We build assembly-line equipment and sell it from a catalogue to electronics and appliance makers, who now lay glue and potting compound by hand.
They need an inline gantry dispensing machine: a belt brings parts in at any angle, a camera finds them, and a three-axis head lays the bead.

1. Volume: 150 machines a year.
2. Neighbouring conveyors fix the belt's surface at 800 mm above the floor and its width at 450 mm.
3. Overall: at most 2,600 mm along the line, 1,050 mm deep and 2,100 mm high. Mass at most 400 kg.
4. Parts are up to 400 mm wide and 120 mm high. The belt carries 200 N of them at 150 mm/s or more.
5. The head works over at least 500 mm along the belt, 400 mm across it and 150 mm in height.
6. The head carries 5 kg. It travels at 1,000 mm/s level and 300 mm/s vertically.
7. The bead lies within 0.3 mm of its programmed place on the part.
8. Adhesive comes in 180 ml cartridges; needles are Luer lock. Work surfaces beside the belt are wiped with solvent, and spilt glue must not reach live parts.
9. Supply: 230 V single phase, 10 A, about 700 W on average; compressed air at 6 bar through an 8 mm hose.
10. An emergency stop cuts power to every drive, and the vertical axis must not drop. Hands must be kept from live parts and from the moving axes.
11. Operators teach and run it standing at the front. The electrical gear is serviced from the rear, with the machine in its line.
12. Our shop does machining, sheet metal, welding, coating and assembly. Our suppliers offer castings, mouldings, extrusions, forgings, plating, circuit boards and the usual motion and control components.

**Design reasoning**

**What the head has to carry and stop**

The Z body with its glue comes to about 5.3 kg and the slide with its tool to 2.5 kg, both estimates. With the 5 kg payload, X moves 12.8 kg. The beam and its drive add about 9 kg, so Y moves some 22 kg. Both must reach 1,000 mm/s and stop from it before they hit anything.

**A beam on two tracks**

The simplest gantry is an arm reaching over the belt from one rear track. With the beam section used here, 126 N on a 500 mm arm sags 126 x 500³ / (3 x 70,000 x 250,000) = 0.3 mm, which is the whole bead tolerance. The root moment of 63 N m would also try to roll the guide blocks off one 15 mm rail.

A beam carried at both ends, 966 mm apart, sags 126 x 966³ / (48 x 70,000 x 250,000) = 0.14 mm at mid-span. I take the beam. It runs along the belt and travels across it.

The payload, taken at the needle, hangs 120 mm ahead of the beam's centre and twists it with 5.9 N m. A closed spine, 20 x 46 mm, therefore backs the belt channel. Counting the spine alone (torsion constant about 56,000 mm⁴), the twist at mid-span is 0.001 rad. At belt level, 390 mm below, that moves the needle 0.4 mm, and the head's own weight adds to it. The shift is steady but varies along the beam, so the calibration must map it, and be repeated when the tool's weight changes.

**Belts for X and Y, a screw for Z**

A 10 mm lead screw would need 6,000 rpm for 1,000 mm/s, and a 20 mm lead would sit right at a servo's 3,000 rpm. A 20-tooth, 5 mm pitch pulley behind a 24 to 72 tooth reduction gives 33.3 mm a motor turn, so 1,800 rpm is enough.

- Y: 400 W, 1.27 N m. Thrust is 1.27 x 2π / 0.0333 x 0.9 = 215 N, with 645 N at peak. 645 / 22 = 29 m/s² stops it in about 17 mm.
- X: 200 W, 0.64 N m, 108 N rated and 324 N at peak. 324 / 12.8 = 25 m/s² stops it in about 20 mm.
- Rotor inertia adds a little to both distances. The limit switches trip 25 mm before the urethane buffers.
- Z: 100 W on a 12 x 10 ball screw gives 180 N against 74 N of weight. Here 300 mm/s is 1,800 rpm. The motor has a spring brake, because this screw runs back under load.

Each track, the beam and the head have one miniature rail with two blocks, 15 mm wide on Y and X and 12 mm on Z. Each rail is pushed against one wall of a milled groove, so the groove sets its line.

**Keeping two tracks in step**

Two Y motors would need a fourth drive, and a fault in one would rack the beam. One motor and a 12 mm cross shaft do the job mechanically. At the worst place, with the head at the left and full peak thrust, the left track takes about 435 N, or 6.9 N m. The 894 mm of shaft from the reduction pulley to the left track then twist 6,900 x 894 / (80,000 x 2,036) = 0.038 rad, so the left end lags 0.6 mm, and the belts' stretch adds to it. No bead is laid on fast moves, but the skew's load on the guide blocks has to be worked out. Beads must be laid at steady speed or with gentle ramps.

**A frame that holds the tracks level**

The frame is welded from S235 tube: 70 mm posts, 70 x 110 mm side beams and members 40 mm high. Welding pulls it out of true, so a 10 mm pad goes on each side beam and both are milled to one level afterwards, leaving 8 mm. The right track is dowelled in a hole and a slot. The left track has wide bolt holes and is set parallel to it.

**The belt passes through**

The conveyor uses two 40 x 80 slotted rails and slides through the frame as a unit. Its upper strand runs on a stainless bed. Friction at 0.3 on about 220 N is 66 N, or 2.4 N m at the roller; the gearmotor gives 10 N m. The drive roller moves 12 mm in for splicing and 24 mm out for tension. A folded pan under the rails roofs the electrical cabinet, so drips from the belt stay out of it.

**Seeing the part**

The camera sits in the hood with its lens 870 mm above the belt. Ten megapixels spread over 592 x 450 mm give 0.16 mm a pixel at best. A camera on the head would see finer detail but would need several pictures to find a part. With the fixed camera, the gantry has to draw back to the rear for each picture.

**Making 150 a year**

No piece we make exceeds 750 a year, so none carries a mould or casting die. Panels and brackets are laser-cut from 1 to 3 mm sheet and folded where they need it. End blocks, carriage and motor plates and most of the head's pieces are milled from 6061. Module bases and conveyor rails are sawn from extruded profile. The drive shafts are turned from C45, and the cross shaft is sawn from bright bar. The decks beside the belt are 304, because they are wiped with solvent.

**Power, stop and cables**

Mains passes isolator, breaker and filter. A two-channel safety relay drops two contactors in series, which feed all servo drives and the belt's controller. The Z brake closes and the glue valve shuts without power. One drag chain runs behind the beam and one under a shelf on the right wall. The rear posts serve as cable ducts.

**Assembly and service**

The order is: frame and pads, Y tracks with the cross shaft between them, beam, head, electrics, conveyor, decks, hood, walls, doors. The seams round decks and sill are filled with polysulphide sealant once the side panels are on, before the rear wall closes the way to them. The backplate faces two rear doors. The X reduction belt is changed through a lid. The long axis belts are clamped under the carriage plates, so changing one means taking off the beam or the head.

**Check against the brief**

The model still lacks the sealant and the changes called for below, such as the front door and the tunnels over the belt.

- Size: met. 2,280 mm with the take-up fully out, 950 mm deep over feet and handles, 1,822 mm high.
- Mass: about 300 kg by estimate; to be weighed.
- Belt at 800 mm, 450 mm wide: met. Speed: met, about 195 mm/s. Load: met.
- Parts 400 mm wide and 120 mm high: met. The side openings leave 760 mm between the posts and 139 mm above the belt.
- Working field: met, 592 x 450 mm between the switches, and 172 mm in height above the needle's limit.
- Payload and speeds: met for thrust by the workings above. Stopping after a limit switch is to be tested: with its rotor, X needs about 22 of the 25 mm, which leaves the controls 3 ms to react. The guides' life at 5 kg is to be tested too. A full Y stop with the needle low rolls the beam's one rail with 5 x 29 x 0.39 = 57 N m from the payload alone. The blocks' moment rating must be checked against it before release, and a larger rail fitted if it falls short.
- Bead within 0.3 mm: to be tested. It depends on calibration and gentle ramps. The errors must first be added up, since one camera pixel already takes 0.16 mm.
- Cartridge, Luer needle and air: met. Solvent: met on the decks; missed on the sill behind them, which is painted and must become 304 too. Spilt glue: to be tested. The mains inlet lies under the belt but outside the pan, so it needs a drip hood. The sheets leave seams of 1 to 2 mm beside the posts and along the side panels, so sealant fills them; it must be tried with the glues and solvents in use, and renewed whenever a side panel has been off. Flow of thick compounds through the 4 mm bore hose is to be tested.
- 10 A supply: to be tested. The ratings add up to about 1,080 W, or 4.7 A before losses and power factor, but starting peaks must not trip the 10 A breaker. The 700 W average is to be tested too.
- Emergency stop and Z brake: met in the circuit; to be proved on each machine. The brake must hold 74 x 0.01 / (2π) = 0.12 N m; its rating isn't shown yet. Without power, X and Y brake only through their shorted motors and may run on into the buffers; whether these can take Y's 22 x 1² / 2 = 11 J is still to be calculated.
- Live parts: met with the cabinet shut. No switch cuts the power when a door opens, so the isolator must be turned off first, and the inlet stays live even then. The door latches turn with a screwdriver. The 230 V devices in the cabinet therefore have finger-safe terminals, and an insulating boot covers the inlet's tabs, which would otherwise stand 8 mm bare.
- Hands kept from the axes: missed. The front is open between deck and fascia, and the belt's openings at both sides let a hand in. A clear front door, cut out closely round the touch screen, wired into the safety relay and locked until the axes stand still, and tunnels over the belt, their length worked out from an arm's reach, must be added before sale. A light curtain would trip too late, since the valve comes within 70 mm of the front and the axes run on without power.
- Operation from the front: met with a limit. The fascia covers the top 68 mm of the touch screen, so the software leaves that band empty.
- Rear service: met for everything on the backplate. Isolator and inlet are reached at the right side, under the belt, and the buttons from the front. The isolator, at 560 mm, must move up to the 0.6 m that IEC 60204-1 asks for.

Other weak spots:
- The right wall is thin sheet, and the moving chain runs 10.5 mm inside it. A hand leaning on it can push it against the chain, so it must get a stiffener or thicker sheet.
- The lower Z switch trips with the needle 0.7 mm below the belt's surface, so a limit in the motion card stops the needle 1 mm above it. That leaves 172 mm of height, and the limit must be set anew for a needle of another length.
- The part sensor looks 14 mm above the belt. Flatter parts must be found by the camera alone, on the running belt and with the gantry drawn back, which is to be tested.

design.py (build123d, millimetres) builds the pieces and their assembly, and ends with product, the parts list, where each made piece names the folder of its shop programs. Its other words: bodies: what moves as one, the first standing still; joins: how the copies of a body hold; joints: a tree, each at 0 in the pose drawn; stops: copies that meet at the end of a range; couples: gears, screws, belts and cables; cables: drawn only; order: each copy with the way it comes from, and how far; show: about six seconds of the product at work; carries: the load of its use; yearly: how many are made in a year; spec: the ratings, loads, sizes and flows of such a product; drives: what moves each axis; tools: tool points with their payload. Part 1 of 5:

FILE: design.py
"""Inline gantry dispenser: three servo axes over a flat belt, in a welded four-post cabinet.

x runs along the belt, y from the front of the posts to the rear, z up from the floor.
"""

import math
from collections import defaultdict
from functools import cache

from build123d import *


RIGHT, LEFT, BACK, FRONT, UP, DOWN = (1, 0, 0), (-1, 0, 0), (0, 1, 0), (0, -1, 0), (0, 0, 1), (0, 0, -1)
SIDES = (-1, 1)

# ---- Metric fasteners, by thread size
PITCH = {3: 0.5, 4: 0.7, 5: 0.8, 6: 1, 8: 1.25, 16: 2}
CLEAR = {3: 3.4, 4: 4.5, 5: 5.5, 6: 6.6}
COUNTERBORE = {3: 6.5, 4: 8, 5: 9.5, 6: 11}
COUNTERSINK = {3: 6.9, 4: 9.2, 5: 11.5}
CAP_HEAD = {3: 5.5, 4: 7, 5: 8.5, 6: 10}
BUTTON_HEAD = {3: 5.7, 4: 7.6, 6: 10.5}
HEX_KEY = {3: 2.5, 4: 3, 5: 4, 6: 5}
HEX_HEAD = {4: (7, 2.8), 8: (13, 5.3)}  # across flats, height
NUT = {3: (5.5, 2.4), 4: (7, 3.2), 8: (13, 4), 16: (24, 14.8)}  # across flats, height; the M8 is a thin nut
WASHERS, LUG_T = {4: (9, 4.3, 0.8), 5: (10, 5.3, 1)}, 0.8  # ISO 7089: outside, bore, thickness; a ring terminal's thickness
DOWEL = (5, 16)  # ISO 2338
DOWEL_SLOT = (2, 5.05)  # for the second dowel of a pair: between its ends' centres, and its width
CLINCH_HOLE, STANDOFF_HOLE = 5.4, 4.2
LEAD_IN, SEAT_CORNER = 0.5, 4.5
TIGHT, SNUG = 0.02, 0.04  # interference of a press fit; play of a piece in the groove that locates it
RAIL_PLAY = 0.2  # a guide rail is pushed against one wall of its groove, and the other wall stands clear

# ---- Frame
WIDTH, HEIGHT = 1070, 1820
DEPTH = 900
SKIN, PLATE = 1.5, 2  # sheet for panels and for brackets; the inside bend radius equals the thickness
POST, MEMBER, WALL = 70, 40, 4  # the wall gives an M4 thread its diameter in length
FOOT_HEIGHT, FOOT_PLATE, FOOT_PAD = 125, 10, 100
SEAM = 1  # gap between a panel and a post
OPENING = WIDTH - 2 * POST
SIDE_SPAN = DEPTH - 2 * POST
POST_X = (WIDTH - POST) / 2
POST_Z = FOOT_HEIGHT + FOOT_PLATE
TOP = HEIGHT - SKIN
SIDE_FACE, REAR_FACE = WIDTH / 2 - SKIN, DEPTH - SKIN  # the members stand back by one skin
SIDE_X, REAR_Y = SIDE_FACE - MEMBER / 2, REAR_FACE - MEMBER / 2
INNER_SPAN = 2 * (SIDE_FACE - MEMBER)
CABINET_FRONT, CABINET_BOTTOM = 45, 140
FRONT_MEMBER = POST - CABINET_FRONT
FASCIA_Z = 1615
SIDE_BEAM, SIDE_BEAM_TOP = 110, 1049
TRACK_PAD_W, TRACK_PAD_T, PAD_STOCK = 50, 8, 10  # welded on the side beams and milled level
CROSS_SCREWS = (-400, -135, 135, 400)  # along x
SIDE_SCREWS = (-330, 0, 330)  # along y from the middle
FASCIA_SCREWS, FASCIA_SCREW_Y = (1650, 1740), 35
STRIP_SCREWS = (-440, 0, 440)
HOOD_MEMBERS, FLOOR_MEMBER_Y = (195, 495), 425
PORT = 25  # cable holes in the rear posts, as (x from the post's middle, z)
LEFT_PORTS = {"hood": (0, 1760), "left exit": (0, 560)}
RIGHT_PORTS = {"chain top": (14, 1379), "chain foot": (0, 1339), "motor": (7, 1230), "sensors": (14, 1080), "upper exit": (10, 640), "middle exit": (0, 600), "lower exit": (14, 560)}
BUTTON_X, STOP_X, BUTTON_Z = 325, 401, 681
FRONT_EARTH_AT = (430, 645)
FOOT_RIBS = 6
BUTTON_HOLE, BUTTON_NOTCH = 22.3, (3.2, 13)  # IEC 60947-5-1; the notch's width and reach

# ---- Conveyor
LINE_HEIGHT = 800
RAIL_W, RAIL_H, RAIL_ENDS = 40, 80, (-1100, 1050)  # 40 x 80 profile, slot 8
SLOT, SLOT_LIP, SLOT_INSIDE, SLOT_DEPTH, SLOT_PITCH = 8.2, 4.5, 20, 12.5, 40
RAIL_GAP, BELT_Y = 460, 345
BELT_W, BELT_T = 450, 2
ROLLER, ROLLER_WALL, ROLLER_L, CROWN = 70, 3, 454, 0.5  # the outer quarters of a roller fall by the crown, which centres the belt
ROLLER_Z = LINE_HEIGHT - BELT_T - ROLLER / 2
TAIL_X, HEAD_X = -1045, 1105
RETURN_ROLLER, RETURN_AXLE, RETURN_X = 20, 8, 300  # two rollers carry the return strand between the rails
PAN_T, PAN_LIP = 1, 10  # the drip pan between bearers and rails
DECK_Z, BEARER_TOP = ROLLER_Z + RAIL_H / 2, ROLLER_Z - RAIL_H / 2 - PAN_T
RAIL_OFFSET = (RAIL_GAP + RAIL_W) / 2
TIES, TIE_W, TIE_STUD, TIE_SCREW = (-900, -450, 0, 450, 900), 50, 150, 9
BED_ENDS, BED_TOP = (-1000, RAIL_ENDS[1]), LINE_HEIGHT - BELT_T
TAKE_UP_H, TAKE_UP_LEG, TAKE_UP_T = 70, 8, 44
TAKE_UP_X = (-110, -33, 35)  # from the roller: the leg's end, the jacking face, the outer end
TAKE_UP_SCREW, TAKE_UP_TRAVEL, JACK_BOLT = -77, (-12, 24), 55  # the roller goes in to splice the belt, and out to tension it
TAKE_UP_SLOT = (TAKE_UP_SCREW - sum(TAKE_UP_TRAVEL) / 2, TAKE_UP_TRAVEL[1] - TAKE_UP_TRAVEL[0])  # middle and length
CAP_SCREWS = [(x, z) for x in (-24, 24) for z in (-15, 15)]
END_FLOAT = 1  # of the drive roller's front bearing, each way; a shim takes it up at the rear one
STUB, STUB_COLLAR, STUB_SEAT = 15, 20, 12
GEARMOTOR_AT, GEARMOTOR_OFFSET, GEARMOTOR_BOLTS, GEARMOTOR_PLATE = (-80, -105.5), 18, 73.6, 6
GEARMOTOR_TRAVEL = 3  # in slots, to tension its belt
GUARD_POSTS, GUARD_W, GUARD_STANDOFF = (30, 98), 62, 35
ENCODER_D, ENCODER_BODY, ENCODER_COLLAR = 44, 28, 8  # on the drive roller's journal, outside the guard
DECK_BACK, SILL_FRONT = 770, 735
DECK_SCREWS, SILL_SCREWS, SILL_SCREW_Y = (-400, 0, 400), (-450, 450), 757
PART_SENSOR_AT, PART_SENSOR_SCREWS = (106, 670), 80

# ---- Belt module, in its own axes: x along it from the drive pulley, y across, z up from its back
MODULE, MODULE_WALL, MODULE_FLOOR, RAIL_SEAT = 40, 3, 16, 15  # the rail lies in a milled groove
RETURN_W, RETURN_Z = 23, (3, 9.5)  # tunnel for the belt's return strand
MODULE_GROOVES = (19, 31)
PULLEY_Z, PULLEY_D, PULLEY_W = 21.5, 30.7, 24  # HTD 5M, 20 teeth
MM_A_TURN = 100
AXIS_BELT_W, AXIS_BELT_T = 20, 1.75
BLOCK_W, BLOCK_H, BLOCK_NOSE, BLOCK_ROOF = 46, 44, 25, 3.5
BLOCK_POCKET, POCKET_END, POCKET_R = 25, 22.5, 5.5
DRIVE_REACH, IDLER_REACH = 23, 27  # from the pulley to the end of the base
END_SCREW_Y, END_SCREW_Z = 16, 5.5
BLOCK_SCREWS = [(x, z) for x in (-13, 13) for z in (-10, 10)]
AXLE, TENSION_Y, TENSION_TRAVEL, TENSION_MIDDLE = 10, 18, 8, -2
SHAFT, SHAFT_TAIL, SHORT_SHAFT, LONG_SHAFT = 12, 26, 54, 108
KEY = (4, 16)
GUIDE_15 = dict(width=15, height=10, pitch=40, top=16, gap=4, block=(42, 32), holes=(20, 25), deep=4)  # miniature rail, size 15
GUIDE_12 = dict(width=12, height=8, pitch=25, top=13, gap=3, block=(35, 27), holes=(15, 20), deep=3.5)  # miniature rail, size 12
RAIL_SINK = 4.5
GUIDE_PITCH = 44
GUIDE_SPAN = GUIDE_PITCH + GUIDE_15["block"][0]
BUFFER_L, BUFFER_H, BUFFER_SCREW = 16, 18, 8
SADDLE_L, SADDLE_Z, SADDLE_TOP = 96, RAIL_SEAT + GUIDE_15["top"], PULLEY_Z + PULLEY_D / 2
SADDLE_NOSE, TONGUE_L = (4.5, 5), 72  # a nose at each end meets the buffer ahead of the guide block: its length and drop
SADDLE_TEETH = range(-45, 46, 5)  # a groove for every tooth of the belt
SADDLE_SCREWS = [(s * GUIDE_PITCH / 2 + t * GUIDE_15["holes"][0] / 2, y * GUIDE_15["holes"][1] / 2) for s in SIDES for t in SIDES for y in SIDES]
CARRIAGE_L, CARRIAGE_W, CARRIAGE_Z, CARRIAGE_TOP = 100, 44, 41, 51
CARRIAGE_SCREWS = [(x, y) for x in (-44, 44) for y in (-14, 14)]
SENSOR_Z, FLAG_W, FLAG_SCREWS = 12, 40, (-5, 5)
LIMIT_AHEAD, HOME_AHEAD = 25, 80  # the switches trip so far before the buffer; from 1000 mm/s with 5 kg, X stops in 22 and Y in 18

# ---- Gantry
TRACK_X, TRACK_PLATE, TRACK_PLATE_L = 483, 10, 740
TRACK_Z = SIDE_BEAM_TOP + TRACK_PAD_T + TRACK_PLATE
TRACK_PULLEY_Y, TRACK_MIDDLE = 796, DEPTH / 2
TRACK_SCREWS, TRACK_BOLTS, TRACK_DOWELS, TRACK_BOLT_OFFSET = (-260, 0, 260), range(-300, 301, 150), (-225, 225), 33
BEAM_Y, BEAM_Z, CARRIAGE_AHEAD = 270, 1190, 18
HEAD_AT = 23
X_RANGE, Y_RANGE, Z_RANGE = (-312, 330), (-55, 445), (-178, 5)
Y_MODULE = dict(length=640, carriage=BEAM_Y - CARRIAGE_AHEAD - TRACK_PULLEY_Y, travel=Y_RANGE)
X_MODULE = dict(length=2 * TRACK_X - DRIVE_REACH - IDLER_REACH, carriage=HEAD_AT - TRACK_X, travel=X_RANGE)
BEAM_BACK = BEAM_Y + MODULE / 2
BEAM_PULLEY_Y = BEAM_BACK - PULLEY_Z
SPINE, SPINE_WALLS, SPINE_ENDS = 20, (8, 3), (-503, 521)  # a closed cell behind the beam's channel, as high as the end blocks
SPINE_BACK = BEAM_BACK + SPINE
STAGE_CENTRES, STAGE_W, STAGE_ENDS, STAGE_PLATE = 74.5, 78, (-39, 107), 8  # GT3 belt of 3 mm pitch, 300 long, 24 to 72 teeth
STAGE_PULLEYS, STAGE_BELT_Z = (68, 22.2), 12.5
CLAMP_HUB = dict(d=30, length=7.5, arm=10.5, seat=4, z=-13.25)  # of the motor's pulley
STAGE_TRAVEL = 1.5  # the motor slides on M4 screws in its 5.5 holes, to tension the belt
CASE_WINDOW, LID_ENDS, LID_SCREWS = (-22, 90), (-35, 103), [(y, -24) for y in (-29, 97)]
STAGE_SCREWS = {4: [(s * 34.5, 101) for s in SIDES], 6: [(s * 31.5, -31.5) for s in SIDES]}  # by thread size; on X the M6 hold the beam down too
RISER_H = BEAM_Z - BLOCK_W / 2 - TRACK_Z - CARRIAGE_TOP
RISER_FOOT = 8
CASE_H, COVER_H, MOTOR_SPACER, SPACER_SPIGOT = RISER_H - STAGE_PLATE, 28, 28, 5
SERVO_60 = dict(size=60, spigot=50, circle=70, shaft=14, reach=30, screw=5, flange=7)
SERVO_40 = dict(size=40, spigot=30, circle=46, shaft=8, reach=25, screw=4, flange=5)
SERVO_LENGTH, ENCODER_L = {"X": 90, "Y": 100, "Z": 105}, 25

# ---- Head, with x from its middle
Z_BASE_Y = BEAM_BACK - CARRIAGE_TOP
Z_BASE_T, Z_BASE_ENDS, Z_SINK = 16, (1160, 1537), 1.5  # rail, bearing blocks and motor mount lie in pockets that are milled in one set-up
Z_SEAT = Z_BASE_Y - 10
Z_FACE = Z_SEAT - Z_SINK
Z_BACK, Z_STEP = Z_FACE + Z_BASE_T, BEAM_Z + CARRIAGE_W / 2  # the base's shoulder sits on the carriage plate
COVER_W, COVER_Y, COVER_ENDS = 110, 170, (1275, 1650)
COVER_SCREWS = (1295, 1505)
Z_RAIL_X, Z_RAIL_ENDS, Z_GUIDES = -24, (1175, 1500), (1374, 1474)
SCREW_X, SCREW_Y, SCREW_D, SCREW_LEAD = 20, 208, 12, 10
NUT_D, NUT_CIRCLE, NUT_FLANGE, NUT_ENDS = 24, 32, 10, (1412, 1442)
Z_BUFFER = 6
FOOT_BLOCK_TOP = NUT_ENDS[0] + Z_RANGE[0] - Z_BUFFER
TOP_BLOCK_Z = NUT_ENDS[1] + NUT_FLANGE + Z_RANGE[1] + Z_BUFFER
FOOT_BLOCK_H, FOOT_BLOCK_W, FOOT_BLOCK_SCREW = 12, 38, 14
TOP_BLOCK_H, PAIR_W, Z_BLOCK_W, Z_BLOCK_FRONT, Z_BLOCK_SCREW = 22, 16, 44, 17, 17
RETAINER_T, RETAINER_NIP, RETAINER_SCREWS = 3, 0.1, [(x, y) for x in (-17, 17) for y in (-12, 12)]
MOUNT_T, MOUNT_W, MOUNT_SCREW = 10, 56, 23
SLIDE_W, SLIDE_Y, SLIDE_T, SLIDE_ENDS = 104, 189, 8, (1157, 1492)
SLIDE_RIB_W, SLIDE_RIB_H, SLIDE_RIB_FOOT = GUIDE_12["block"][1], Z_SEAT - GUIDE_12["top"] - SLIDE_Y, 1215
NUT_BLOCK_W, SLIDE_SCREWS = 52, [(SCREW_X + x, sum(NUT_ENDS) / 2 + z) for x in (-20, 20) for z in (-8, 8)]
TOOL_PLATE_T, TOOL_PLATE_TOP = 6, 1268
TOOL_PLATE_SCREWS = [(x, z) for x in (-40, 40) for z in (1166, 1237)]
TOOL_FACE = SLIDE_Y - SLIDE_T - TOOL_PLATE_T
CLAMP_W, CLAMP_D, CLAMP_ENDS, CLAMP_SET_SCREWS = 26, 30, (1165, 1240), (1185, 1220)
CLAMP_SCREWS = [(x, z) for x in (-9, 9) for z in (1175, 1230)]
ROD_D, ROD_TIP, ROD_ENDS = 16, 10, (1032, 1260)
ROD_FLAT, ROD_FLAT_L, ROD_FLAT_W = 1, 55, 12  # for the set screws
ROD_Y = TOOL_FACE - CLAMP_D / 2
PIVOT_Z, VALVE_TILT, VALVE_AHEAD, VALVE_NECK, NEEDLE_L = 1045, 8, 21, 14, 70
HOLDER_W, HOLDER_H, HOLDER_PINCH = 22, 14, 33
HOLDER_PLAY = 0.1  # the holder lies on the lower wall of the rod's slot, and the upper wall stands clear
HOLDER_WAY = (0, math.cos(math.radians(VALVE_TILT)), math.sin(math.radians(VALVE_TILT)))
SENSOR_BAR, SENSOR_BAR_Z, HEIGHT_SENSOR_X = (-96, -33), (1153, 1171), -82
HEIGHT_SENSOR, HEIGHT_SENSOR_SCREWS = (14, 35, 45), (1158, 1166)  # it stands behind the bar and looks down
Z_SENSOR_X, Z_SENSORS = -45, [guide + end + s * 6 for s, guide, end in zip(SIDES, Z_GUIDES, Z_RANGE)]  # the guide blocks trip them 4.5 before the buffers
HEAD_SHELF_Z, HEAD_SHELF_X = 1322, (-53, -7)
HEAD_SHELF_SCREWS = [(x, 1295) for x in (-42, -12)]
SOLENOID_AT, HEAD_BOX_AT = (22, 1480), (20, 1380)
CARTRIDGE_X, CARTRIDGE_D, CARTRIDGE_STAND, CARTRIDGE_ENDS = -29, 48, 30, (1400, 1600)  # the glue rides on the back of the head
CARTRIDGE_CLIPS, CARTRIDGE_CLIP_H, CARTRIDGE_PORTS = (1425, 1520), 16, (1372, 1628)  # the ports are the outlet and the air inlet
LEAD_HOLE_Z, HEAD_CLIP_Z, SLIDE_CLIP_Z, HOSE_CLIP = 1352, 1335, 1200, (11, 9)  # the clip's bore and stand-off

# ---- Drag chains
CHAIN_W, CHAIN_H, CHAIN_PITCH, CHAIN_END, CHAIN_SCREWS, CHAIN_BAND = 46, 24, 28, 40, (8, 24), 4.5  # 37 x 18 inside
CHAIN_LINKS = {"X": (6, 5), "Y": (0, 0)}  # links at the fixed and the moving end that the bend never reaches
X_CHAIN_Y, X_CHAIN_BEND, X_CHAIN_R, X_CHAIN_FIXED = SPINE_BACK + 28, (-306, 1222), 55, 85
X_CHAIN_KNEE, X_CHAIN_KNEE_R, X_CHAIN_MOVING = -70, 150, HEAD_AT - 11
X_CHAIN_RISE = (X_CHAIN_KNEE - X_CHAIN_BEND[0], HEAD_SHELF_Z + CHAIN_H / 2 - X_CHAIN_BEND[1])
X_CHAIN_CLIMB = math.atan2(*X_CHAIN_RISE[::-1]) - math.asin(X_CHAIN_R / math.hypot(*X_CHAIN_RISE))
TRAY_ENDS, TRAY_SCREWS, TRAY_SCREW_Z = (-390, 380), (-340, -100, 150, 340), (BLOCK_W - SPINE_WALLS[0]) / 2
TRAY_Z = X_CHAIN_BEND[1] - X_CHAIN_R - CHAIN_H / 2
BEAM_BOX_X = 112
Y_CHAIN_X, Y_CHAIN_BEND, Y_CHAIN_R, Y_CHAIN_FIXED, Y_CHAIN_MOVING = 500, (250, 1329), 50, 540, 330
SHELF_ENDS, SHELF_SCREWS = (175, 826), (220, 500, 780)
SHELF_Z = Y_CHAIN_BEND[1] + Y_CHAIN_R + CHAIN_H / 2
SHELF_SCREW_Z = SHELF_Z + 16
AIR_AT, AIR_PITCH, AIR_ELBOW = (715, 1335), 42, (10, 18)  # the air unit hangs outside the right wall; its outlets' diameter and reach
AIR_OUTLETS, AIR_SCREWS = (-1.5 * AIR_PITCH, -0.5 * AIR_PITCH), (-AIR_PITCH, AIR_PITCH)

# ---- Hood
MONITOR, MONITOR_BOTTOM, MONITOR_BACK, VESA = (440, 268, 45), 1429, 72, 100  # VESA 100
MONITOR_Z = MONITOR_BOTTOM + MONITOR[1] / 2
HANGER_W, HANGER_T, HANGER_SCREWS = 140, 3, (-50, 50)
MONITOR_LEADS_Y = MONITOR_BACK + 25  # on angled plugs, the leads rise close behind the monitor, ahead of the head's reach
LAMP_L, LAMP_X = 300, 330  # screw centres of an LED bar
HOOD_CLIPS = (200, 480, 720)
CAMERA_Z, CAMERA_SCREWS = 1735, [(x, z) for x in (-10, 10) for z in (-10, 10)]

# ---- Cabinet, all
FLOOR_Z = CABINET_BOTTOM + MEMBER + SKIN
BACKPLATE_Y, BACKPLATE_T, BACKPLATE_W = 400, 2.5, 880
BACKPLATE_FACE = BACKPLATE_Y + BACKPLATE_T
BACKPLATE_SCREWS = (-400, 0, 400)
DIN_Z, DIN_ENDS, DIN_SCREWS = 620, (-400, 120), (-385, -160, 105)
DUCT_Z, DUCT_H, DUCT_D, DUCT_L, DUCT_SLOTS, DUCT_SCREWS = 510, 80, 60, 820, 20, (-370, 10, 370)
ROW_TOP = 440  # upper edge of the lower row of devices
PC_X, BOARD_X, SUPPLY_X, DRIVE_X, SPEED_X = -310, -80, 80, {"Z": 180, "X": 240, "Y": 300}, 370
PC_SIZE, DRIVE_SIZE, SPEED_SIZE, SUPPLY_SIZE = (230, 190, 80), (42, 150, 130), (60, 100, 90), (115, 215, 30)
BOARD, BOARD_STANDOFF = (170, 100, 1.6), 10
BOARD_SCREWS = [(x, y) for x in (-80, 0, 80) for y in (-45, 45)]
BOARD_PLUGS = {"track": (60, 34), "brake": (40, 34), "beam": (20, 34), "serial": (0, 34), "head": (-20, 34), "start": (-40, 34), "part": (-60, 34),
               "PC": (60, -34), "conveyor": (40, -34), "lamps": (20, -34), "left fan": (0, -34), "right fan": (-20, -34), "safe": (-40, -34), "supply": (-60, -34)}
EARTHS_AT = [(160, 600), (425, 600)]  # on the backplate: from the terminals, and to the frame
DOOR_EARTH_X, PANEL_EARTH_Y, POST_EARTHS = 405, 750, {"door": 460, "panel": 490, "backplate": 520}
FAN_AT, FAN_SCREWS = (600, 330), 105
ISOLATOR_AT, MAINS_AT, GLANDS_AT = (250, 560), (250, 260), {"gearmotor": (520, 640), "encoder": (560, 640)}
GLAND_HOLE = 16.2
INLET_HOLE, INLET_SCREWS = (27.5, 20), 40  # IEC 60320 C14
DOOR_ENDS, DOOR_GAP, DOOR_HINGES = (160, 775), 3, (260, 680)
HINGE_SCREWS = [(14, z) for z in (-12, 12)]
RIB_T, RIB_WIDTHS, RIB_ENDS = 6, (60, 20), (7, 447)  # ends from the hinge pin
LATCH_AT, LATCH_HOLE, LATCH_FLATS = (60, 738), 22.3, 20.3
HANDLE_Z, HANDLE_CENTRES, HANDLE_D, HANDLE_H = 600, 96, 10, 35
DOOR_SWING = 120

LOW_Z, BEARER_Z, TOP_Z = CABINET_BOTTOM + MEMBER / 2, BEARER_TOP - MEMBER / 2, TOP - MEMBER / 2  # middles of the members
SILL_Z = DECK_Z - SKIN - MEMBER / 2
REAR_SCREW_Z = SILL_Z + 9
BEARINGS = {"6901": (12, 24, 6, 15.8), "6202": (15, 35, 11, 21.4), "608": (8, 22, 7, 12.5), "7000": (10, 26, PAIR_W, 15.1)}  # bore, outside, width, inner ring


# ======================================================================== Features

ON_FACE, BELOW_FACE = (Align.CENTER, Align.CENTER, Align.MIN), (Align.CENTER, Align.CENTER, Align.MAX)
CUT = Mode.SUBTRACT


def at(origin, z=UP, x=None):
    """A place whose z axis points along z, and its x axis along x."""
    return Location(Plane(origin, x_dir=x or (BACK if abs(z[0]) > 0.9 else RIGHT), z_dir=z))


def block(xs, ys, zs, mode=Mode.ADD):
    """A box between two values on each axis; a single number is a width about the origin."""
    spans = [sorted(s) if isinstance(s, tuple) else (-s / 2, s / 2) for s in (xs, ys, zs)]
    with Locations(tuple((a + b) / 2 for a, b in spans)):
        Box(*(b - a for a, b in spans), mode=mode)


def boss(points, way, d, length, mode=Mode.ADD):
    with Locations(*[at(p, way) for p in points]):
        Cylinder(d / 2, length, align=ON_FACE, mode=mode)


def holes(points, out, d, depth, lead_in=0):
    """Holes into the face that looks along out."""
    with Locations(*[at(p, out) for p in points]):
        Cylinder(d / 2, depth, align=BELOW_FACE, mode=CUT)
        if lead_in:
            Cone(d / 2, d / 2 + lead_in, lead_in, align=BELOW_FACE, mode=CUT)


def tapped(points, out, m, depth):
    """Blind threads; the tap drill goes three pitches deeper."""
    holes(points, out, m, depth)
    holes(points, out, round(m - PITCH[m], 1), depth + 3 * PITCH[m])


def counterbored(points, out, m, depth, sink):
    holes(points, out, CLEAR[m], depth)
    holes(points, out, COUNTERBORE[m], sink)


def countersunk(points, out, m, depth):
    holes(points, out, CLEAR[m], depth, lead_in=(COUNTERSINK[m] - CLEAR[m]) / 2)


def switch_hole(place):
    """Through a panel whose front is the place's z = 0; the notch keeps the switch from turning."""
    with BuildSketch(place) as shape:
        Circle(BUTTON_HOLE / 2)
        Rectangle(*BUTTON_NOTCH, align=(Align.CENTER, Align.MIN))
    extrude(shape.sketch, amount=-SKIN, mode=CUT)


def round_edges(part, axis, radius):
    fillet(part.edges().filter_by(axis), radius)


def flange(start, out, rise, width, height, t):
    """A right-angle fold and its leg. start: middle of the edge where the bend begins, on the sheet's outer face; height: from that face."""
    with BuildPart() as fold:
        with BuildSketch(Plane(start, x_dir=out, z_dir=Vector(out).cross(Vector(rise)))):
            with BuildLine():
                RadiusArc((0, 0), (2 * t, 2 * t), -2 * t)
                Polyline((2 * t, 2 * t), (2 * t, height), (t, height), (t, 2 * t))
                RadiusArc((t, 2 * t), (0, t), t)
                Line((0, t), (0, 0))
            make_face()
        extrude(amount=width / 2, both=True)
    return fold.part


def turned(outline):
    """Revolves (radius, z) points about z."""
    with BuildSketch(Plane.XZ) as half:
        with BuildLine():
            Polyline(*outline, close=True)
        make_face()
    revolve(half.sketch, Axis.Z)


def prism(outline, plane, amount, radius=0, mode=Mode.ADD):
    """Extrudes a polygon from a plane, with its corners rounded."""
    with BuildSketch(plane) as shape:
        with BuildLine():
            Polyline(*outline, close=True)
        make_face()
        if radius:
            fillet(shape.vertices(), radius)
    extrude(shape.sketch, amount=amount, dir=plane.z_dir, mode=mode)


def slots(places, length, width, depth):
    """Slots along each place's x axis, cut down from its face; length is between the ends' centres."""
    with BuildSketch(*places) as shape:
        SlotCenterToCenter(length, width)
    extrude(shape.sketch, amount=-depth, mode=CUT)


def locating_pocket(place, length, width, depth, play=SNUG):
    """A milled pocket along the place's x axis that locates a piece of this size between its straight walls."""
    with BuildSketch(place) as shape:
        RectangleRounded(length + 2 * SEAT_CORNER, width + play, SEAT_CORNER)
    extrude(shape.sketch, amount=-depth, mode=CUT)


def wrap(r1, r2, centres):
    """The outline that a belt draws round two wheels, the second on the x axis."""
    sin = (r1 - r2) / centres
    cos = math.sqrt(1 - sin * sin)
    a, b = (r1 * sin, r1 * cos), (centres + r2 * sin, r2 * cos)
    with BuildSketch() as shape:
        with BuildLine():
            ThreePointArc(a, (-r1, 0), (a[0], -a[1]))
            Line((a[0], -a[1]), (b[0], -b[1]))
            ThreePointArc((b[0], -b[1]), (centres + r2, 0), b)
            Line(b, a)
        make_face()
    return shape.sketch


def square(side):
    return [(a * side / 2, b * side / 2) for a in SIDES for b in SIDES]


def bolt_circle(d):
    return square(d / math.sqrt(2))


def rail_ends(module):
    return module["carriage"] + module["travel"][0] - GUIDE_SPAN / 2, module["carriage"] + module["travel"][1] + GUIDE_SPAN / 2


def rail_holes(ends, guide):
    count = int((ends[1] - ends[0] - 12) // guide["pitch"]) + 1
    return [sum(ends) / 2 + (k - (count - 1) / 2) * guide["pitch"] for k in range(count)]


def buffer_places(module):
    return [module["carriage"] + end + s * (SADDLE_L + BUFFER_L) / 2 for s, end in zip(SIDES, module["travel"])]


def sensor_places(module):
    """The near limit, the home switch and the far limit."""
    near, far = (module["carriage"] + t for t in module["travel"])
    outward = FLAG_W / 2 - LIMIT_AHEAD
    return near - outward, far - HOME_AHEAD + FLAG_W / 2, far + outward


def device_screws(x, size):
    """The two fixing holes of a device in the backplate's lower row, as (x, z)."""
    return [(x, ROW_TOP + 6), (x, ROW_TOP - size[1] - 6)]


# ======================================================================== Welded frame

def tube(w, h, wall, length):
    """Rectangular steel tube along x, w wide in y and h high in z."""
    with BuildPart() as bar:
        with BuildSketch(Plane.YZ):
            RectangleRounded(w, h, 1.5 * wall)
            RectangleRounded(w - 2 * wall, h - 2 * wall, wall / 2, mode=CUT)
        extrude(amount=length / 2, both=True)
    return bar.part


def post():
    """Upright, with its origin on the floor under its axis."""
    with BuildPart() as bar:
        with BuildSketch(Plane.XY.offset(POST_Z)):
            RectangleRounded(POST, POST, 1.5 * WALL)
            RectangleRounded(POST - 2 * WALL, POST - 2 * WALL, WALL / 2, mode=CUT)
        extrude(amount=TOP - POST_Z)
    return bar.part


def make_front_post():
    with BuildPart() as bar:
        add(post())
        holes([(POST / 2, FASCIA_SCREW_Y - POST / 2, z) for z in FASCIA_SCREWS], RIGHT, 4, WALL)
    return bar.part


def post_earths(side):
    return [z for name, z in POST_EARTHS.items() if side > 0 or name != "backplate"]


def rear_post(side, ports):
    with BuildPart() as bar:  # it is a cable duct too
        add(post())
        holes([(x, -POST / 2, z) for x, z in ports.values()], FRONT, PORT, WALL)
        holes([(side * (x - POST / 2), POST / 2, z + dz) for z in DOOR_HINGES for x, dz in HINGE_SCREWS], BACK, 4, WALL)
        holes([(-side * POST / 2, 0, z) for z in post_earths(side)], (-side, 0, 0), 4, WALL)
    return bar.part


def make_left_rear_post():
    return rear_post(-1, LEFT_PORTS)


def make_right_rear_post():
    return rear_post(1, RIGHT_PORTS)


def make_foot_plate():
    with BuildPart() as plate:
        block(POST, POST, (0, FOOT_PLATE))
        round_edges(plate, Axis.Z, 1.5 * WALL)
        holes([(0, 0, FOOT_PLATE)], UP, 16, FOOT_PLATE)
    return plate.part


def make_front_member():
    with BuildPart() as bar:
        add(tube(FRONT_MEMBER, MEMBER, WALL, OPENING))
        holes([(x, 0, MEMBER / 2) for x in STRIP_SCREWS], UP, 4, WALL)
    return bar.part


def make_head_member():
    with BuildPart() as bar:  # carries the roof and the monitor
        add(tube(MEMBER, MEMBER, WALL, OPENING))
        holes([(x, 0, MEMBER / 2) for x in CROSS_SCREWS], UP, 4, WALL)
        holes([(x, 0, -MEMBER / 2) for x in HANGER_SCREWS], DOWN, 4, WALL)
    return bar.part


def make_rear_member():
    with BuildPart() as bar:
        add(tube(MEMBER, MEMBER, WALL, OPENING))
        holes([(x, 0, MEMBER / 2) for x in CROSS_SCREWS], UP, 4, WALL)
        holes([(x, MEMBER / 2, REAR_SCREW_Z - SILL_Z) for x in STRIP_SCREWS], BACK, 4, WALL)
    return bar.part


def make_side_member():
    with BuildPart() as bar:
        add(tube(MEMBER, MEMBER, WALL, SIDE_SPAN))
        holes([(x, MEMBER / 2, 0) for x in SIDE_SCREWS], BACK, 4, WALL)
    return bar.part


def bearer(side):
    with BuildPart() as bar:  # the conveyor is bolted down on it
        add(tube(MEMBER, MEMBER, WALL, SIDE_SPAN))
        holes([(x, side * MEMBER / 2, 0) for x in SIDE_SCREWS], (0, side, 0), 4, WALL)
        rails = [BELT_Y - DEPTH / 2 + s * RAIL_OFFSET for s in SIDES]
        holes([(x, 0, MEMBER / 2) for x in rails], UP, CLEAR[6], WALL)
        holes([(x, 0, -MEMBER / 2) for x in rails], DOWN, 12, WALL)  # the screws' heads pass here
    return bar.part


def make_left_bearer():
    return bearer(1)


def make_right_bearer():
    return bearer(-1)


def make_side_beam():
    with BuildPart() as bar:
        add(tube(POST, SIDE_BEAM, WALL, SIDE_SPAN))
        holes([(x, POST / 2, 0) for x in SIDE_SCREWS], BACK, 4, WALL)
    return bar.part


TRACK_PAD_X = SIDE_FACE - POST / 2


def make_track_pad():
    bolt_y = TRACK_PAD_X - TRACK_X - TRACK_BOLT_OFFSET
    with BuildPart() as pad:  # both pads are milled to one level on the welded frame; the bolts lie at -y
        block(TRACK_PLATE_L, TRACK_PAD_W, (0, TRACK_PAD_T))
        holes([(x, bolt_y, TRACK_PAD_T) for x in TRACK_BOLTS], UP, 5, TRACK_PAD_T)
        holes([(x, bolt_y, TRACK_PAD_T) for x in TRACK_DOWELS], UP, DOWEL[0] - TIGHT, TRACK_PAD_T)
    return pad.part


def make_floor_member():
    with BuildPart() as bar:  # the backplate is screwed to two of these
        add(tube(MEMBER, MEMBER, WALL, INNER_SPAN))
        holes([(x, 0, MEMBER / 2) for x in BACKPLATE_SCREWS], UP, 4, WALL)
    return bar.part


def make_hood_member():
    with BuildPart() as bar:  # carries lamps and camera
        add(tube(MEMBER, MEMBER, WALL, INNER_SPAN))
        holes([(x, 0, -MEMBER / 2) for x in (-LAMP_X, -LAMP_L / 2, 0, LAMP_L / 2, LAMP_X)], DOWN, 4, WALL)
    return bar.part


def make_floor():
    with BuildPart() as sheet:
        block(2 * SIDE_X, (POST + SEAM, DEPTH - POST - SEAM), (0, SKIN))
        block(OPENING - 2 * SEAM, (POST - 12, REAR_Y), (0, SKIN))
        holes([(x, FLOOR_MEMBER_Y, SKIN) for x in BACKPLATE_SCREWS], UP, CLEAR[4], SKIN)
    return sheet.part


# ======================================================================== Panels

def make_cabinet_front():
    low, high, bend = CABINET_BOTTOM - SKIN, DECK_Z, 2 * SKIN
    with BuildPart() as panel:  # its flanges wrap the two front members, so no screw shows
        block(OPENING - 2 * SEAM, (0, SKIN), (low + bend, high - bend))
        for z, out in ((high, UP), (low, DOWN)):
            add(flange((0, 0, z - bend * out[2]), out, BACK, OPENING - 2 * SEAM, FRONT_MEMBER + SKIN, SKIN))
            holes([(x, SKIN + FRONT_MEMBER / 2, z) for x in STRIP_SCREWS], out, CLEAR[4], SKIN)
        for x in (BUTTON_X, STOP_X):
            switch_hole(at((x, 0, BUTTON_Z), FRONT))
        holes([(FRONT_EARTH_AT[0], 0, FRONT_EARTH_AT[1])], FRONT, CLEAR[4], SKIN)  # for the earth screw
    return panel.part


def make_fascia():
    bend, side = 2 * SKIN, OPENING / 2
    with BuildPart() as panel:
        block(OPENING - 2 * bend, (0, SKIN), (FASCIA_Z + bend, TOP - MEMBER - SEAM))
        block(OPENING - 2 * SEAM, (0, SKIN), (TOP - MEMBER - SEAM, TOP))
        add(flange((0, 0, FASCIA_Z + bend), DOWN, BACK, OPENING - 4 * bend, 18, SKIN))
        for s in SIDES:  # screwed to the posts from inside
            add(flange((s * (side - bend), 0, sum(FASCIA_SCREWS) / 2), (s, 0, 0), BACK, 150, FASCIA_SCREW_Y + 12, SKIN))
            holes([(s * side, FASCIA_SCREW_Y, z) for z in FASCIA_SCREWS], (s, 0, 0), CLEAR[4], SKIN)
    return panel.part


ROOF_SCREWS = [(x, y) for x in CROSS_SCREWS for y in (SKIN + MEMBER / 2, REAR_Y)]


def make_roof():
    with BuildPart() as sheet:
        block(WIDTH, (0, DEPTH), (0, SKIN))
        round_edges(sheet, Axis.Z, 1.5 * WALL)
        holes([(x, y, SKIN) for x, y in ROOF_SCREWS], UP, CLEAR[4], SKIN)
    return sheet.part


UPPER_SCREWS = [(DEPTH / 2 + y, z) for y in SIDE_SCREWS for z in (SIDE_BEAM_TOP - SIDE_BEAM / 2, TOP_Z)]
LOWER_SCREWS = [(DEPTH / 2 + y, z) for y in SIDE_SCREWS for z in (LOW_Z, BEARER_Z)]
SIDE_PANEL = (POST + SEAM, DEPTH - POST - SEAM)


def make_left_wall():
    with BuildPart() as sheet:
        block((0, SKIN), SIDE_PANEL, (SIDE_BEAM_TOP - SIDE_BEAM, TOP))
        holes([(SKIN, y, z) for y, z in UPPER_SCREWS], RIGHT, CLEAR[4], SKIN)
    return sheet.part


def make_right_wall():
    with BuildPart() as sheet:
        add(make_left_wall())
        holes([(SKIN, y, SHELF_SCREW_Z) for y in SHELF_SCREWS] + [(SKIN, AIR_AT[0] + y, AIR_AT[1]) for y in AIR_SCREWS], RIGHT, CLEAR[4], SKIN)
        holes([(SKIN, AIR_AT[0] + y, AIR_AT[1]) for y in AIR_OUTLETS], RIGHT, AIR_ELBOW[0] + 2, SKIN)
    return sheet.part


def make_left_panel():
    with BuildPart() as sheet:
        block((0, SKIN), SIDE_PANEL, (CABINET_BOTTOM, BEARER_TOP - SEAM))
        block((0, SKIN), (BELT_Y + RAIL_GAP / 2 + RAIL_W + 2 * SEAM, SIDE_PANEL[1]), (CABINET_BOTTOM, DECK_Z - SEAM))
        holes([(SKIN, y, z) for y, z in LOWER_SCREWS], RIGHT, CLEAR[4], SKIN)
        holes([(SKIN, FAN_AT[0] + y, FAN_AT[1] + z) for y, z in square(FAN_SCREWS)], RIGHT, CLEAR[4], SKIN)
        holes([(SKIN, PANEL_EARTH_Y, POST_EARTHS["panel"])], RIGHT, 4, SKIN)  # for the earth stud
        for z in range(-45, 46, 10):  # finger-safe grille
            slots([at((SKIN, FAN_AT[0], FAN_AT[1] + z), RIGHT)], round(2 * math.sqrt(54**2 - z**2)), 6, SKIN)
    return sheet.part


def make_right_panel():
    with BuildPart() as sheet:  # mains, isolator and the conveyor's leads come in here
        add(make_left_panel())
        switch_hole(at((SKIN, *ISOLATOR_AT), RIGHT))
        holes([(SKIN, *place) for place in GLANDS_AT.values()], RIGHT, GLAND_HOLE, SKIN)
        with BuildSketch(at((0, *MAINS_AT), RIGHT)):
            RectangleRounded(*INLET_HOLE, 1.5)
            with GridLocations(INLET_SCREWS, 1, 2, 1):
                Circle(CLEAR[3] / 2)
        extrude(amount=SKIN, mode=CUT)
    return sheet.part


REAR_SCREWS = [(x, z + REAR_SCREW_Z - SILL_Z) for x in STRIP_SCREWS for z in (SILL_Z, TOP_Z)]


def make_rear_wall():
    with BuildPart() as sheet:
        block(OPENING - 2 * SEAM, (0, SKIN), (DOOR_ENDS[1] + DOOR_GAP, TOP))
        holes([(x, SKIN, z) for x, z in REAR_SCREWS], BACK, CLEAR[4], SKIN)
    return sheet.part


def door(side):
    """A rear door with its inner face on y = 0; side is -1 for the left one."""
    bend, edges = 2 * SKIN, (DOOR_GAP / 2, OPENING / 2 - DOOR_GAP)
    low, high = CABINET_BOTTOM + MEMBER + 20, SILL_Z - MEMBER / 2 - DOOR_GAP
    with BuildPart() as sheet:
        block((side * (edges[0] + bend), side * (edges[1] - bend)), (0, SKIN), DOOR_ENDS)
        for way, x in zip(SIDES, edges):
            add(flange((side * (x - way * bend), SKIN, (low + high) / 2), (side * way, 0, 0), FRONT, high - low, 20, SKIN))
        holes([(side * (OPENING / 2 - x), SKIN, z + dz) for z in DOOR_HINGES for x, dz in HINGE_SCREWS], BACK, CLEAR[4], SKIN)
        holes([(side * LATCH_AT[0], SKIN, HANDLE_Z + s * HANDLE_CENTRES / 2) for s in SIDES], BACK, CLEAR[4], SKIN)
        holes([(side * DOOR_EARTH_X, SKIN, POST_EARTHS["door"])], BACK, 4, SKIN)  # for the earth stud
        with BuildSketch(at((side * LATCH_AT[0], 0, LATCH_AT[1]), BACK)):
            Circle(LATCH_HOLE / 2)
            Rectangle(LATCH_FLATS, 2 * LATCH_HOLE, mode=Mode.INTERSECT)
        extrude(amount=SKIN, mode=CUT)
    return sheet.part


def make_left_door():
    return door(-1)


def make_right_door():
    return door(1)


def make_door_rib():
    upper = [(x, width / 2) for x, width in zip(RIB_ENDS, RIB_WIDTHS)]
    with BuildPart() as rib:  # stitch-welded behind each hinge, it takes the screws and a push against the stop; the door lies on z = 0
        prism(upper + [(x, -y) for x, y in reversed(upper)], Plane.XY, RIB_T, 3)
        holes([(x, y, RIB_T) for x, y in HINGE_SCREWS], UP, 4, RIB_T)
    return rib.part


RAIL_BOLTS = [(s * SIDE_X, BELT_Y + t * RAIL_OFFSET) for s in SIDES for t in SIDES]


def make_drip_pan():
    t, length, width = PAN_T, 2 * (SIDE_FACE - 3 * PAN_T), RAIL_GAP + 2 * (RAIL_W + SEAM)
    with BuildPart() as pan:  # the cabinet's roof: it lies on the bearers under both rails, and keeps glue and fingers from the switchgear
        block(length, (BELT_Y - width / 2, BELT_Y + width / 2), (0, t))
        for s in SIDES:
            add(flange((0, BELT_Y + s * width / 2, 0), (0, s, 0), UP, length - 2 * SEAM, PAN_LIP, t))
            add(flange((s * length / 2, BELT_Y, 0), (s, 0, 0), UP, RAIL_GAP - 2 * SEAM, PAN_LIP, t))
        holes([(x, y, t) for x, y in RAIL_BOLTS], UP, CLEAR[6], t)
    return pan.part


def make_sill():
    with BuildPart() as sheet:  # closes the cabinet behind the deck; its top lies on z = 0
        block(2 * (SIDE_FACE - SEAM), (SILL_FRONT + 2 * SKIN, SIDE_PANEL[1]), (-SKIN, 0))
        block(OPENING - 2 * SEAM, (SIDE_PANEL[1], REAR_FACE), (-SKIN, 0))
        add(flange((0, SILL_FRONT + 2 * SKIN, 0), FRONT, DOWN, 2 * (SIDE_FACE - SEAM), 25, SKIN))
        holes([(x, REAR_Y, 0) for x in CROSS_SCREWS], UP, CLEAR[4], SKIN)
        holes([(x, SILL_SCREW_Y, 0) for x in SILL_SCREWS], UP, CLINCH_HOLE, SKIN)
    return sheet.part


def make_front_deck():
    with BuildPart() as strip:
        block(OPENING - 2 * SEAM, (CABINET_FRONT, BELT_Y - RAIL_OFFSET + 10), (0, SKIN))
        add(flange((0, CABINET_FRONT, SKIN), FRONT, DOWN, OPENING - 2 * SEAM, 10, SKIN))
        holes([(x, CABINET_FRONT + FRONT_MEMBER / 2, SKIN) for x in STRIP_SCREWS], UP, CLEAR[4], SKIN)
    return strip.part


def make_rear_deck():
    with BuildPart() as sheet:
        block(2 * SIDE_FACE, (BELT_Y + RAIL_GAP / 2 + 4, DECK_BACK), (0, PLATE))
        holes([(x, BELT_Y + RAIL_OFFSET, PLATE) for x in DECK_SCREWS], UP, CLEAR[6], PLATE)
        holes([(x, SILL_SCREW_Y, PLATE) for x in SILL_SCREWS], UP, CLEAR[4], PLATE)
        holes([(PART_SENSOR_AT[0] + s * PART_SENSOR_SCREWS / 2, PART_SENSOR_AT[1], PLATE) for s in SIDES], UP, CLEAR[4], PLATE)
        holes([(*PART_SENSOR_AT, PLATE)], UP, 10, PLATE)  # for the sensor's lead
    return sheet.part


DEVICES = [*((x, DRIVE_SIZE) for x in DRIVE_X.values()), *((PC_X + s * 100, PC_SIZE) for s in SIDES), (SPEED_X, SPEED_SIZE), (SUPPLY_X, SUPPLY_SIZE)]
DEVICE_SCREWS = [point for device in DEVICES for point in device_screws(*device)]
BACKPLATE_NUTS = [*((x, DIN_Z) for x in DIN_SCREWS), *((x, DUCT_Z) for x in DUCT_SCREWS), *EARTHS_AT, *DEVICE_SCREWS]


def make_backplate():
    t, board_z = BACKPLATE_T, ROW_TOP - BOARD[1] / 2
    with BuildPart() as sheet:
        block(BACKPLATE_W, (0, t), (FLOOR_Z + 2 * t, BEARER_TOP - 4))
        add(flange((0, 0, FLOOR_Z + 2 * t), DOWN, BACK, BACKPLATE_W, 40, t))
        holes([(x, FLOOR_MEMBER_Y - BACKPLATE_Y, FLOOR_Z) for x in BACKPLATE_SCREWS], DOWN, CLEAR[4], t)
        holes([(x, t, BEARER_Z) for x in BACKPLATE_SCREWS], BACK, CLEAR[4], t)
        holes([(x, t, z) for x, z in BACKPLATE_NUTS], BACK, CLINCH_HOLE, t)
        holes([(BOARD_X + x, t, board_z + z) for x, z in BOARD_SCREWS], BACK, STANDOFF_HOLE, t)
    return sheet.part


def make_interface_board():
    with BuildPart() as board:  # isolates the sensor inputs, and switches brake, valve and lamps
        block(BOARD[0], BOARD[1], (0, BOARD[2]))
        holes([(x, y, BOARD[2]) for x, y in BOARD_SCREWS], UP, 3.2, BOARD[2])
    return board.part


def make_monitor_hanger():
    t, top = HANGER_T, TOP - MEMBER
    with BuildPart() as sheet:
        block(HANGER_W, (0, t), (MONITOR_Z - VESA / 2 - 15, top - 2 * t))
        add(flange((0, t, top - 2 * t), UP, FRONT, HANGER_W, MONITOR_BACK - 3, t))
        holes([(x, SKIN + MEMBER / 2 - MONITOR_BACK, top) for x in HANGER_SCREWS], UP, CLEAR[4], t)
        holes([(x, t, MONITOR_Z + z) for x, z in square(VESA)], BACK, CLEAR[4], t)
    return sheet.part


def make_camera_bracket():
    span, drop = HOOD_MEMBERS[1] - HOOD_MEMBERS[0], TOP - MEMBER - CAMERA_Z
    with BuildPart() as sheet:  # a channel under the two hood members; the camera hangs on its long leg
        block((-13, 13), span + 24, (-PLATE, 0))
        add(flange((13, 0, 0), RIGHT, DOWN, span - 80, drop + 22, PLATE))
        add(flange((-13, 0, 0), LEFT, DOWN, span - 80, 14, PLATE))
        holes([(0, s * span / 2, 0) for s in SIDES], UP, CLEAR[4], PLATE)
        holes([(13 + 2 * PLATE, y, z - drop) for y, z in CAMERA_SCREWS], RIGHT, CLEAR[3], PLATE)
    return sheet.part


# ======================================================================== Conveyor

def conveyor_section():
    """40 x 80 slotted profile: six slots, two core holes, a middle room and four corner rooms."""
    neck, wide = SLOT / 2, SLOT_INSIDE / 2
    half = [(neck, 1), (neck, -SLOT_LIP), (wide, -SLOT_LIP), (wide, -7), (wide + 7 - SLOT_DEPTH, -SLOT_DEPTH)]
    mouths = [Location((0, s * RAIL_H / 2), 90 - s * 90) for s in SIDES] + [Location((s * RAIL_W / 2, t * SLOT_PITCH / 2), -s * 90) for s in SIDES for t in SIDES]
    with BuildSketch() as shape:
        RectangleRounded(RAIL_W, RAIL_H, 3)
        with Locations(*mouths):
            Polygon(*half[::-1], *[(-x, y) for x, y in half], align=None, mode=CUT)
        with GridLocations(1, SLOT_PITCH, 1, 2):
            Circle(3.4, mode=CUT)
        with GridLocations(RAIL_W - 10, RAIL_H - 10, 2, 2):
            RectangleRounded(5, 5, 1, mode=CUT)
        RectangleRounded(16, 18, 1, mode=CUT)
    return shape.sketch


def make_conveyor_rail():
    with BuildPart() as rail:  # its inner face looks along +y
        extrude(Plane.YZ.offset(RAIL_ENDS[0]) * conveyor_section(), amount=RAIL_ENDS[1] - RAIL_ENDS[0], dir=RIGHT)
        holes([(TAIL_X, RAIL_W / 2, 0)], BACK, STUB, STUB_SEAT, LEAD_IN)
        holes([(s * RETURN_X, RAIL_W / 2, 0) for s in SIDES], BACK, RETURN_AXLE + 0.1, STUB_SEAT, LEAD_IN)
        holes([(RAIL_ENDS[1], 0, s * SLOT_PITCH / 2) for s in SIDES], RIGHT, 8, JACK_BOLT)  # the core holes are tapped for the jack bolts
    return rail.part


def make_tie():
    bend, top = 2 * PLATE, BED_TOP - PLATE - ROLLER_Z
    with BuildPart() as tie:  # it is screwed to the upper slots, over the return strand
        block(TIE_W - 2 * bend, RAIL_GAP - 2 * bend, (top - PLATE, top))
        for s in SIDES:
            add(flange((s * (TIE_W / 2 - bend), 0, top), (s, 0, 0), DOWN, RAIL_GAP - 30, 16, PLATE))
            add(flange((0, s * (RAIL_GAP / 2 - bend), top), (0, s, 0), DOWN, TIE_W - 14, top - SLOT_PITCH / 2 + 10, PLATE))
            holes([(t * TIE_SCREW, s * RAIL_GAP / 2, SLOT_PITCH / 2) for t in SIDES], (0, s, 0), CLEAR[6], PLATE)
        holes([(0, s * TIE_STUD, top) for s in SIDES], UP, CLEAR[4], PLATE)
    return tie.part


def make_slider_bed():
    with BuildPart() as bed:  # flush studs hold it, so the belt meets no screw head
        block(BED_ENDS, RAIL_GAP - 4, (-PLATE, 0))
        round_edges(bed, Axis.Z, 5)
        holes([(x, s * TIE_STUD, 0) for x in TIES for s in SIDES], UP, 4, PLATE)
    return bed.part

def make_take_up_block():
    _, outside, width, _ = BEARINGS["6202"]
    with BuildPart() as body:  # its outer face lies on z = 0, the roller's axis is z
        block((TAKE_UP_X[0], TAKE_UP_X[2]), TAKE_UP_H, (-TAKE_UP_T, 0))
        round_edges(body, Axis.Z, 3)
        block(TAKE_UP_X[:2], TAKE_UP_H, (-TAKE_UP_T, -TAKE_UP_LEG), CUT)
        holes([(0, 0, 0)], UP, 28, TAKE_UP_T)
        holes([(0, 0, 0)], UP, outside, width + END_FLOAT, LEAD_IN)
        slots([at((TAKE_UP_SLOT[0], s * SLOT_PITCH / 2, 0)) for s in SIDES], TAKE_UP_SLOT[1], CLEAR[6], TAKE_UP_LEG)
        tapped([(x, y, 0) for x, y in CAP_SCREWS], UP, 5, 12)
    return body.part


def make_bearing_cap():
    with BuildPart() as cap:
        block(64, 42, (0, 5))
        round_edges(cap, Axis.Z, 12)
        boss([(0, 0, 5)], UP, 38, 7)
        holes([(0, 0, 0)], DOWN, 28, 4)
        holes([(0, 0, 0)], DOWN, BEARINGS["6202"][1] + 1, END_FLOAT)
        holes([(x, y, 5) for x, y in CAP_SCREWS], UP, CLEAR[5], 5)
    return cap.part


GEARMOTOR_CENTRES = math.hypot(*GEARMOTOR_AT)
GEARMOTOR_WAY = tuple(-v / GEARMOTOR_CENTRES for v in (GEARMOTOR_AT[0], 0, GEARMOTOR_AT[1]))  # from the gearmotor's shaft to the roller


def on_drive(along, across):
    """The x and z, from the roller, of a point given along and across the drive belt from the gearmotor's shaft."""
    u, _, v = GEARMOTOR_WAY
    return GEARMOTOR_AT[0] + along * u - across * v, GEARMOTOR_AT[1] + along * v + across * u


GEARMOTOR_SCREWS = [on_drive(along - GEARMOTOR_OFFSET, across) for along, across in square(GEARMOTOR_BOLTS)]
GUARD_SCREWS = [on_drive(along, 0) for along in GUARD_POSTS]


def make_gearmotor_plate():
    t, waist, roller = GEARMOTOR_PLATE, GUARD_W / 2 + 2, GEARMOTOR_CENTRES
    half = [(-66, 48), (30, 48), (45, waist), (roller - 42, waist), (roller - 28, 40), (roller + waist, 40)]
    with BuildPart() as plate:  # it shuts the guard's back, and is the rear bearing's cover too; the roller's axis is y
        prism([on_drive(along, s * across) for s in SIDES for along, across in half[::s]], Plane.XZ, -t, 6)
        holes([(0, t, 0)], BACK, 28, t)
        holes([(GEARMOTOR_AT[0], t, GEARMOTOR_AT[1])], BACK, 24, t)
        countersunk([(x, t, z) for x, z in CAP_SCREWS], BACK, 5, t)
        slots([at((x, t, z), BACK, GEARMOTOR_WAY) for x, z in GEARMOTOR_SCREWS], GEARMOTOR_TRAVEL, CLEAR[6], t)
        holes([(x, t, z) for x, z in GUARD_SCREWS], BACK, 4, t)
    return plate.part


def make_belt_guard():
    bend, half, length, deep = 2 * SKIN, GUARD_W / 2, GEARMOTOR_CENTRES + GUARD_W, GUARD_STANDOFF + SKIN - 0.5
    with BuildPart() as pan:  # its rim comes down to the gearmotor plate all round; x runs from the gearmotor's shaft to the roller
        block((bend - half, length - half - bend), GUARD_W - 2 * bend, (0, SKIN))
        for s in SIDES:
            add(flange((GEARMOTOR_CENTRES / 2, s * (half - bend), SKIN), (0, s, 0), DOWN, length - 2 * bend - 2, deep, SKIN))
            add(flange((GEARMOTOR_CENTRES / 2 + s * (length / 2 - bend), 0, SKIN), (s, 0, 0), DOWN, GUARD_W - 2 * bend - 2, deep, SKIN))
        holes([(x, 0, SKIN) for x in GUARD_POSTS], UP, CLEAR[4], SKIN)
        holes([(GEARMOTOR_CENTRES, 0, SKIN)], UP, STUB + 3, SKIN)  # the journal goes on to the encoder
    return pan.part


# ======================================================================== Belt modules

def module_section():
    """An open channel for rail and belt, over a tunnel for the return strand."""
    with BuildSketch() as shape:
        with Locations((0, MODULE / 2)):
            RectangleRounded(MODULE, MODULE, 1)
        with Locations((0, MODULE_FLOOR + MODULE / 2)):
            RectangleRounded(MODULE - 2 * MODULE_WALL, MODULE, 0.5, mode=CUT)
        with Locations((0, sum(RETURN_Z) / 2)):
            RectangleRounded(RETURN_W, RETURN_Z[1] - RETURN_Z[0], 0.8, mode=CUT)
        with Locations(*[(s * MODULE / 2, z) for s in SIDES for z in MODULE_GROOVES]):
            Rectangle(2.4, 4, mode=CUT)
    return shape.sketch


def beam_section():
    """The module's section with the spine behind it, which takes the head's twist."""
    with BuildSketch() as shape:
        add(module_section())
        with Locations((0, 1)):
            Rectangle(MODULE, 2)
        with Locations((0, -SPINE / 2)):
            RectangleRounded(BLOCK_W, SPINE, 1)
            RectangleRounded(BLOCK_W - 2 * SPINE_WALLS[0], SPINE - 2 * SPINE_WALLS[1], 1, mode=CUT)
    return shape.sketch


def module_ends(module):
    return -DRIVE_REACH - module["length"], -DRIVE_REACH


def module_base(module, section, ends):
    """The profile between the ends; the channel is cut back to where the end blocks stand."""
    faces, rail = module_ends(module), rail_ends(module)
    with BuildPart() as base:
        extrude(Plane.YZ.offset(ends[0]) * section, amount=ends[1] - ends[0], dir=RIGHT)
        for way, x in zip(SIDES, faces):
            block((x, x + way * WIDTH), BLOCK_W, (0, MODULE), CUT)
            tapped([(x, s * END_SCREW_Y, END_SCREW_Z) for s in SIDES], (way, 0, 0), 4, 15)
        locating_pocket(at((sum(rail) / 2, RAIL_PLAY / 2, MODULE_FLOOR)), rail[1] - rail[0], GUIDE_15["width"], MODULE_FLOOR - RAIL_SEAT, RAIL_PLAY)
        holes([(x, 0, RAIL_SEAT) for x in rail_holes(rail, GUIDE_15)], UP, 3, RAIL_SEAT - RETURN_Z[1])
        holes([(x, s * BUFFER_SCREW, MODULE_FLOOR) for x in buffer_places(module) for s in SIDES], UP, 4, MODULE_FLOOR - RETURN_Z[1])
        tapped([(x, -MODULE / 2, SENSOR_Z) for x in sensor_places(module)], FRONT, 3, 6)
    return base.part


def make_track_base():
    with BuildPart() as base:
        add(module_base(Y_MODULE, module_section(), module_ends(Y_MODULE)))
        tapped([(TRACK_MIDDLE - TRACK_PULLEY_Y + x, s * END_SCREW_Y, 0) for x in TRACK_SCREWS for s in SIDES], DOWN, 4, 8)
    return base.part


BEAM_BOLTS = {5: [(y - TRACK_X, BEAM_Y - CARRIAGE_AHEAD + x) for x, y in CARRIAGE_SCREWS if x > 0],  # through the riser into the left carriage
              6: [(TRACK_X + x, BEAM_PULLEY_Y - y) for x, y in STAGE_SCREWS[6]]}  # through the motor plate into the gear case
BEAM_LEAD_HOLE, BUSH_HOLE = (BEAM_BOX_X - 3, BEAM_BACK + SPINE / 2), 13


def make_beam_base():
    top = BLOCK_W / 2
    with BuildPart() as base:  # the spine runs on behind the end blocks, and is bolted down at both ends
        add(module_base(X_MODULE, beam_section(), [x - TRACK_X for x in SPINE_ENDS]))
        for m, bolts in BEAM_BOLTS.items():
            counterbored([(x - TRACK_X, top, BEAM_BACK - y) for x, y in bolts], BACK, m, BLOCK_W, BLOCK_W - SPINE_WALLS[0])
        holes([(BEAM_LEAD_HOLE[0] - TRACK_X, top, BEAM_BACK - BEAM_LEAD_HOLE[1])], BACK, BUSH_HOLE, BLOCK_W)
        tapped([(x - TRACK_X, TRAY_SCREW_Z, -SPINE) for x in TRAY_SCREWS], DOWN, 4, 8)
        tapped([(BEAM_BOX_X - TRACK_X + s * 14, MODULE / 2, SENSOR_Z) for s in SIDES], BACK, 3, 6)
    return base.part
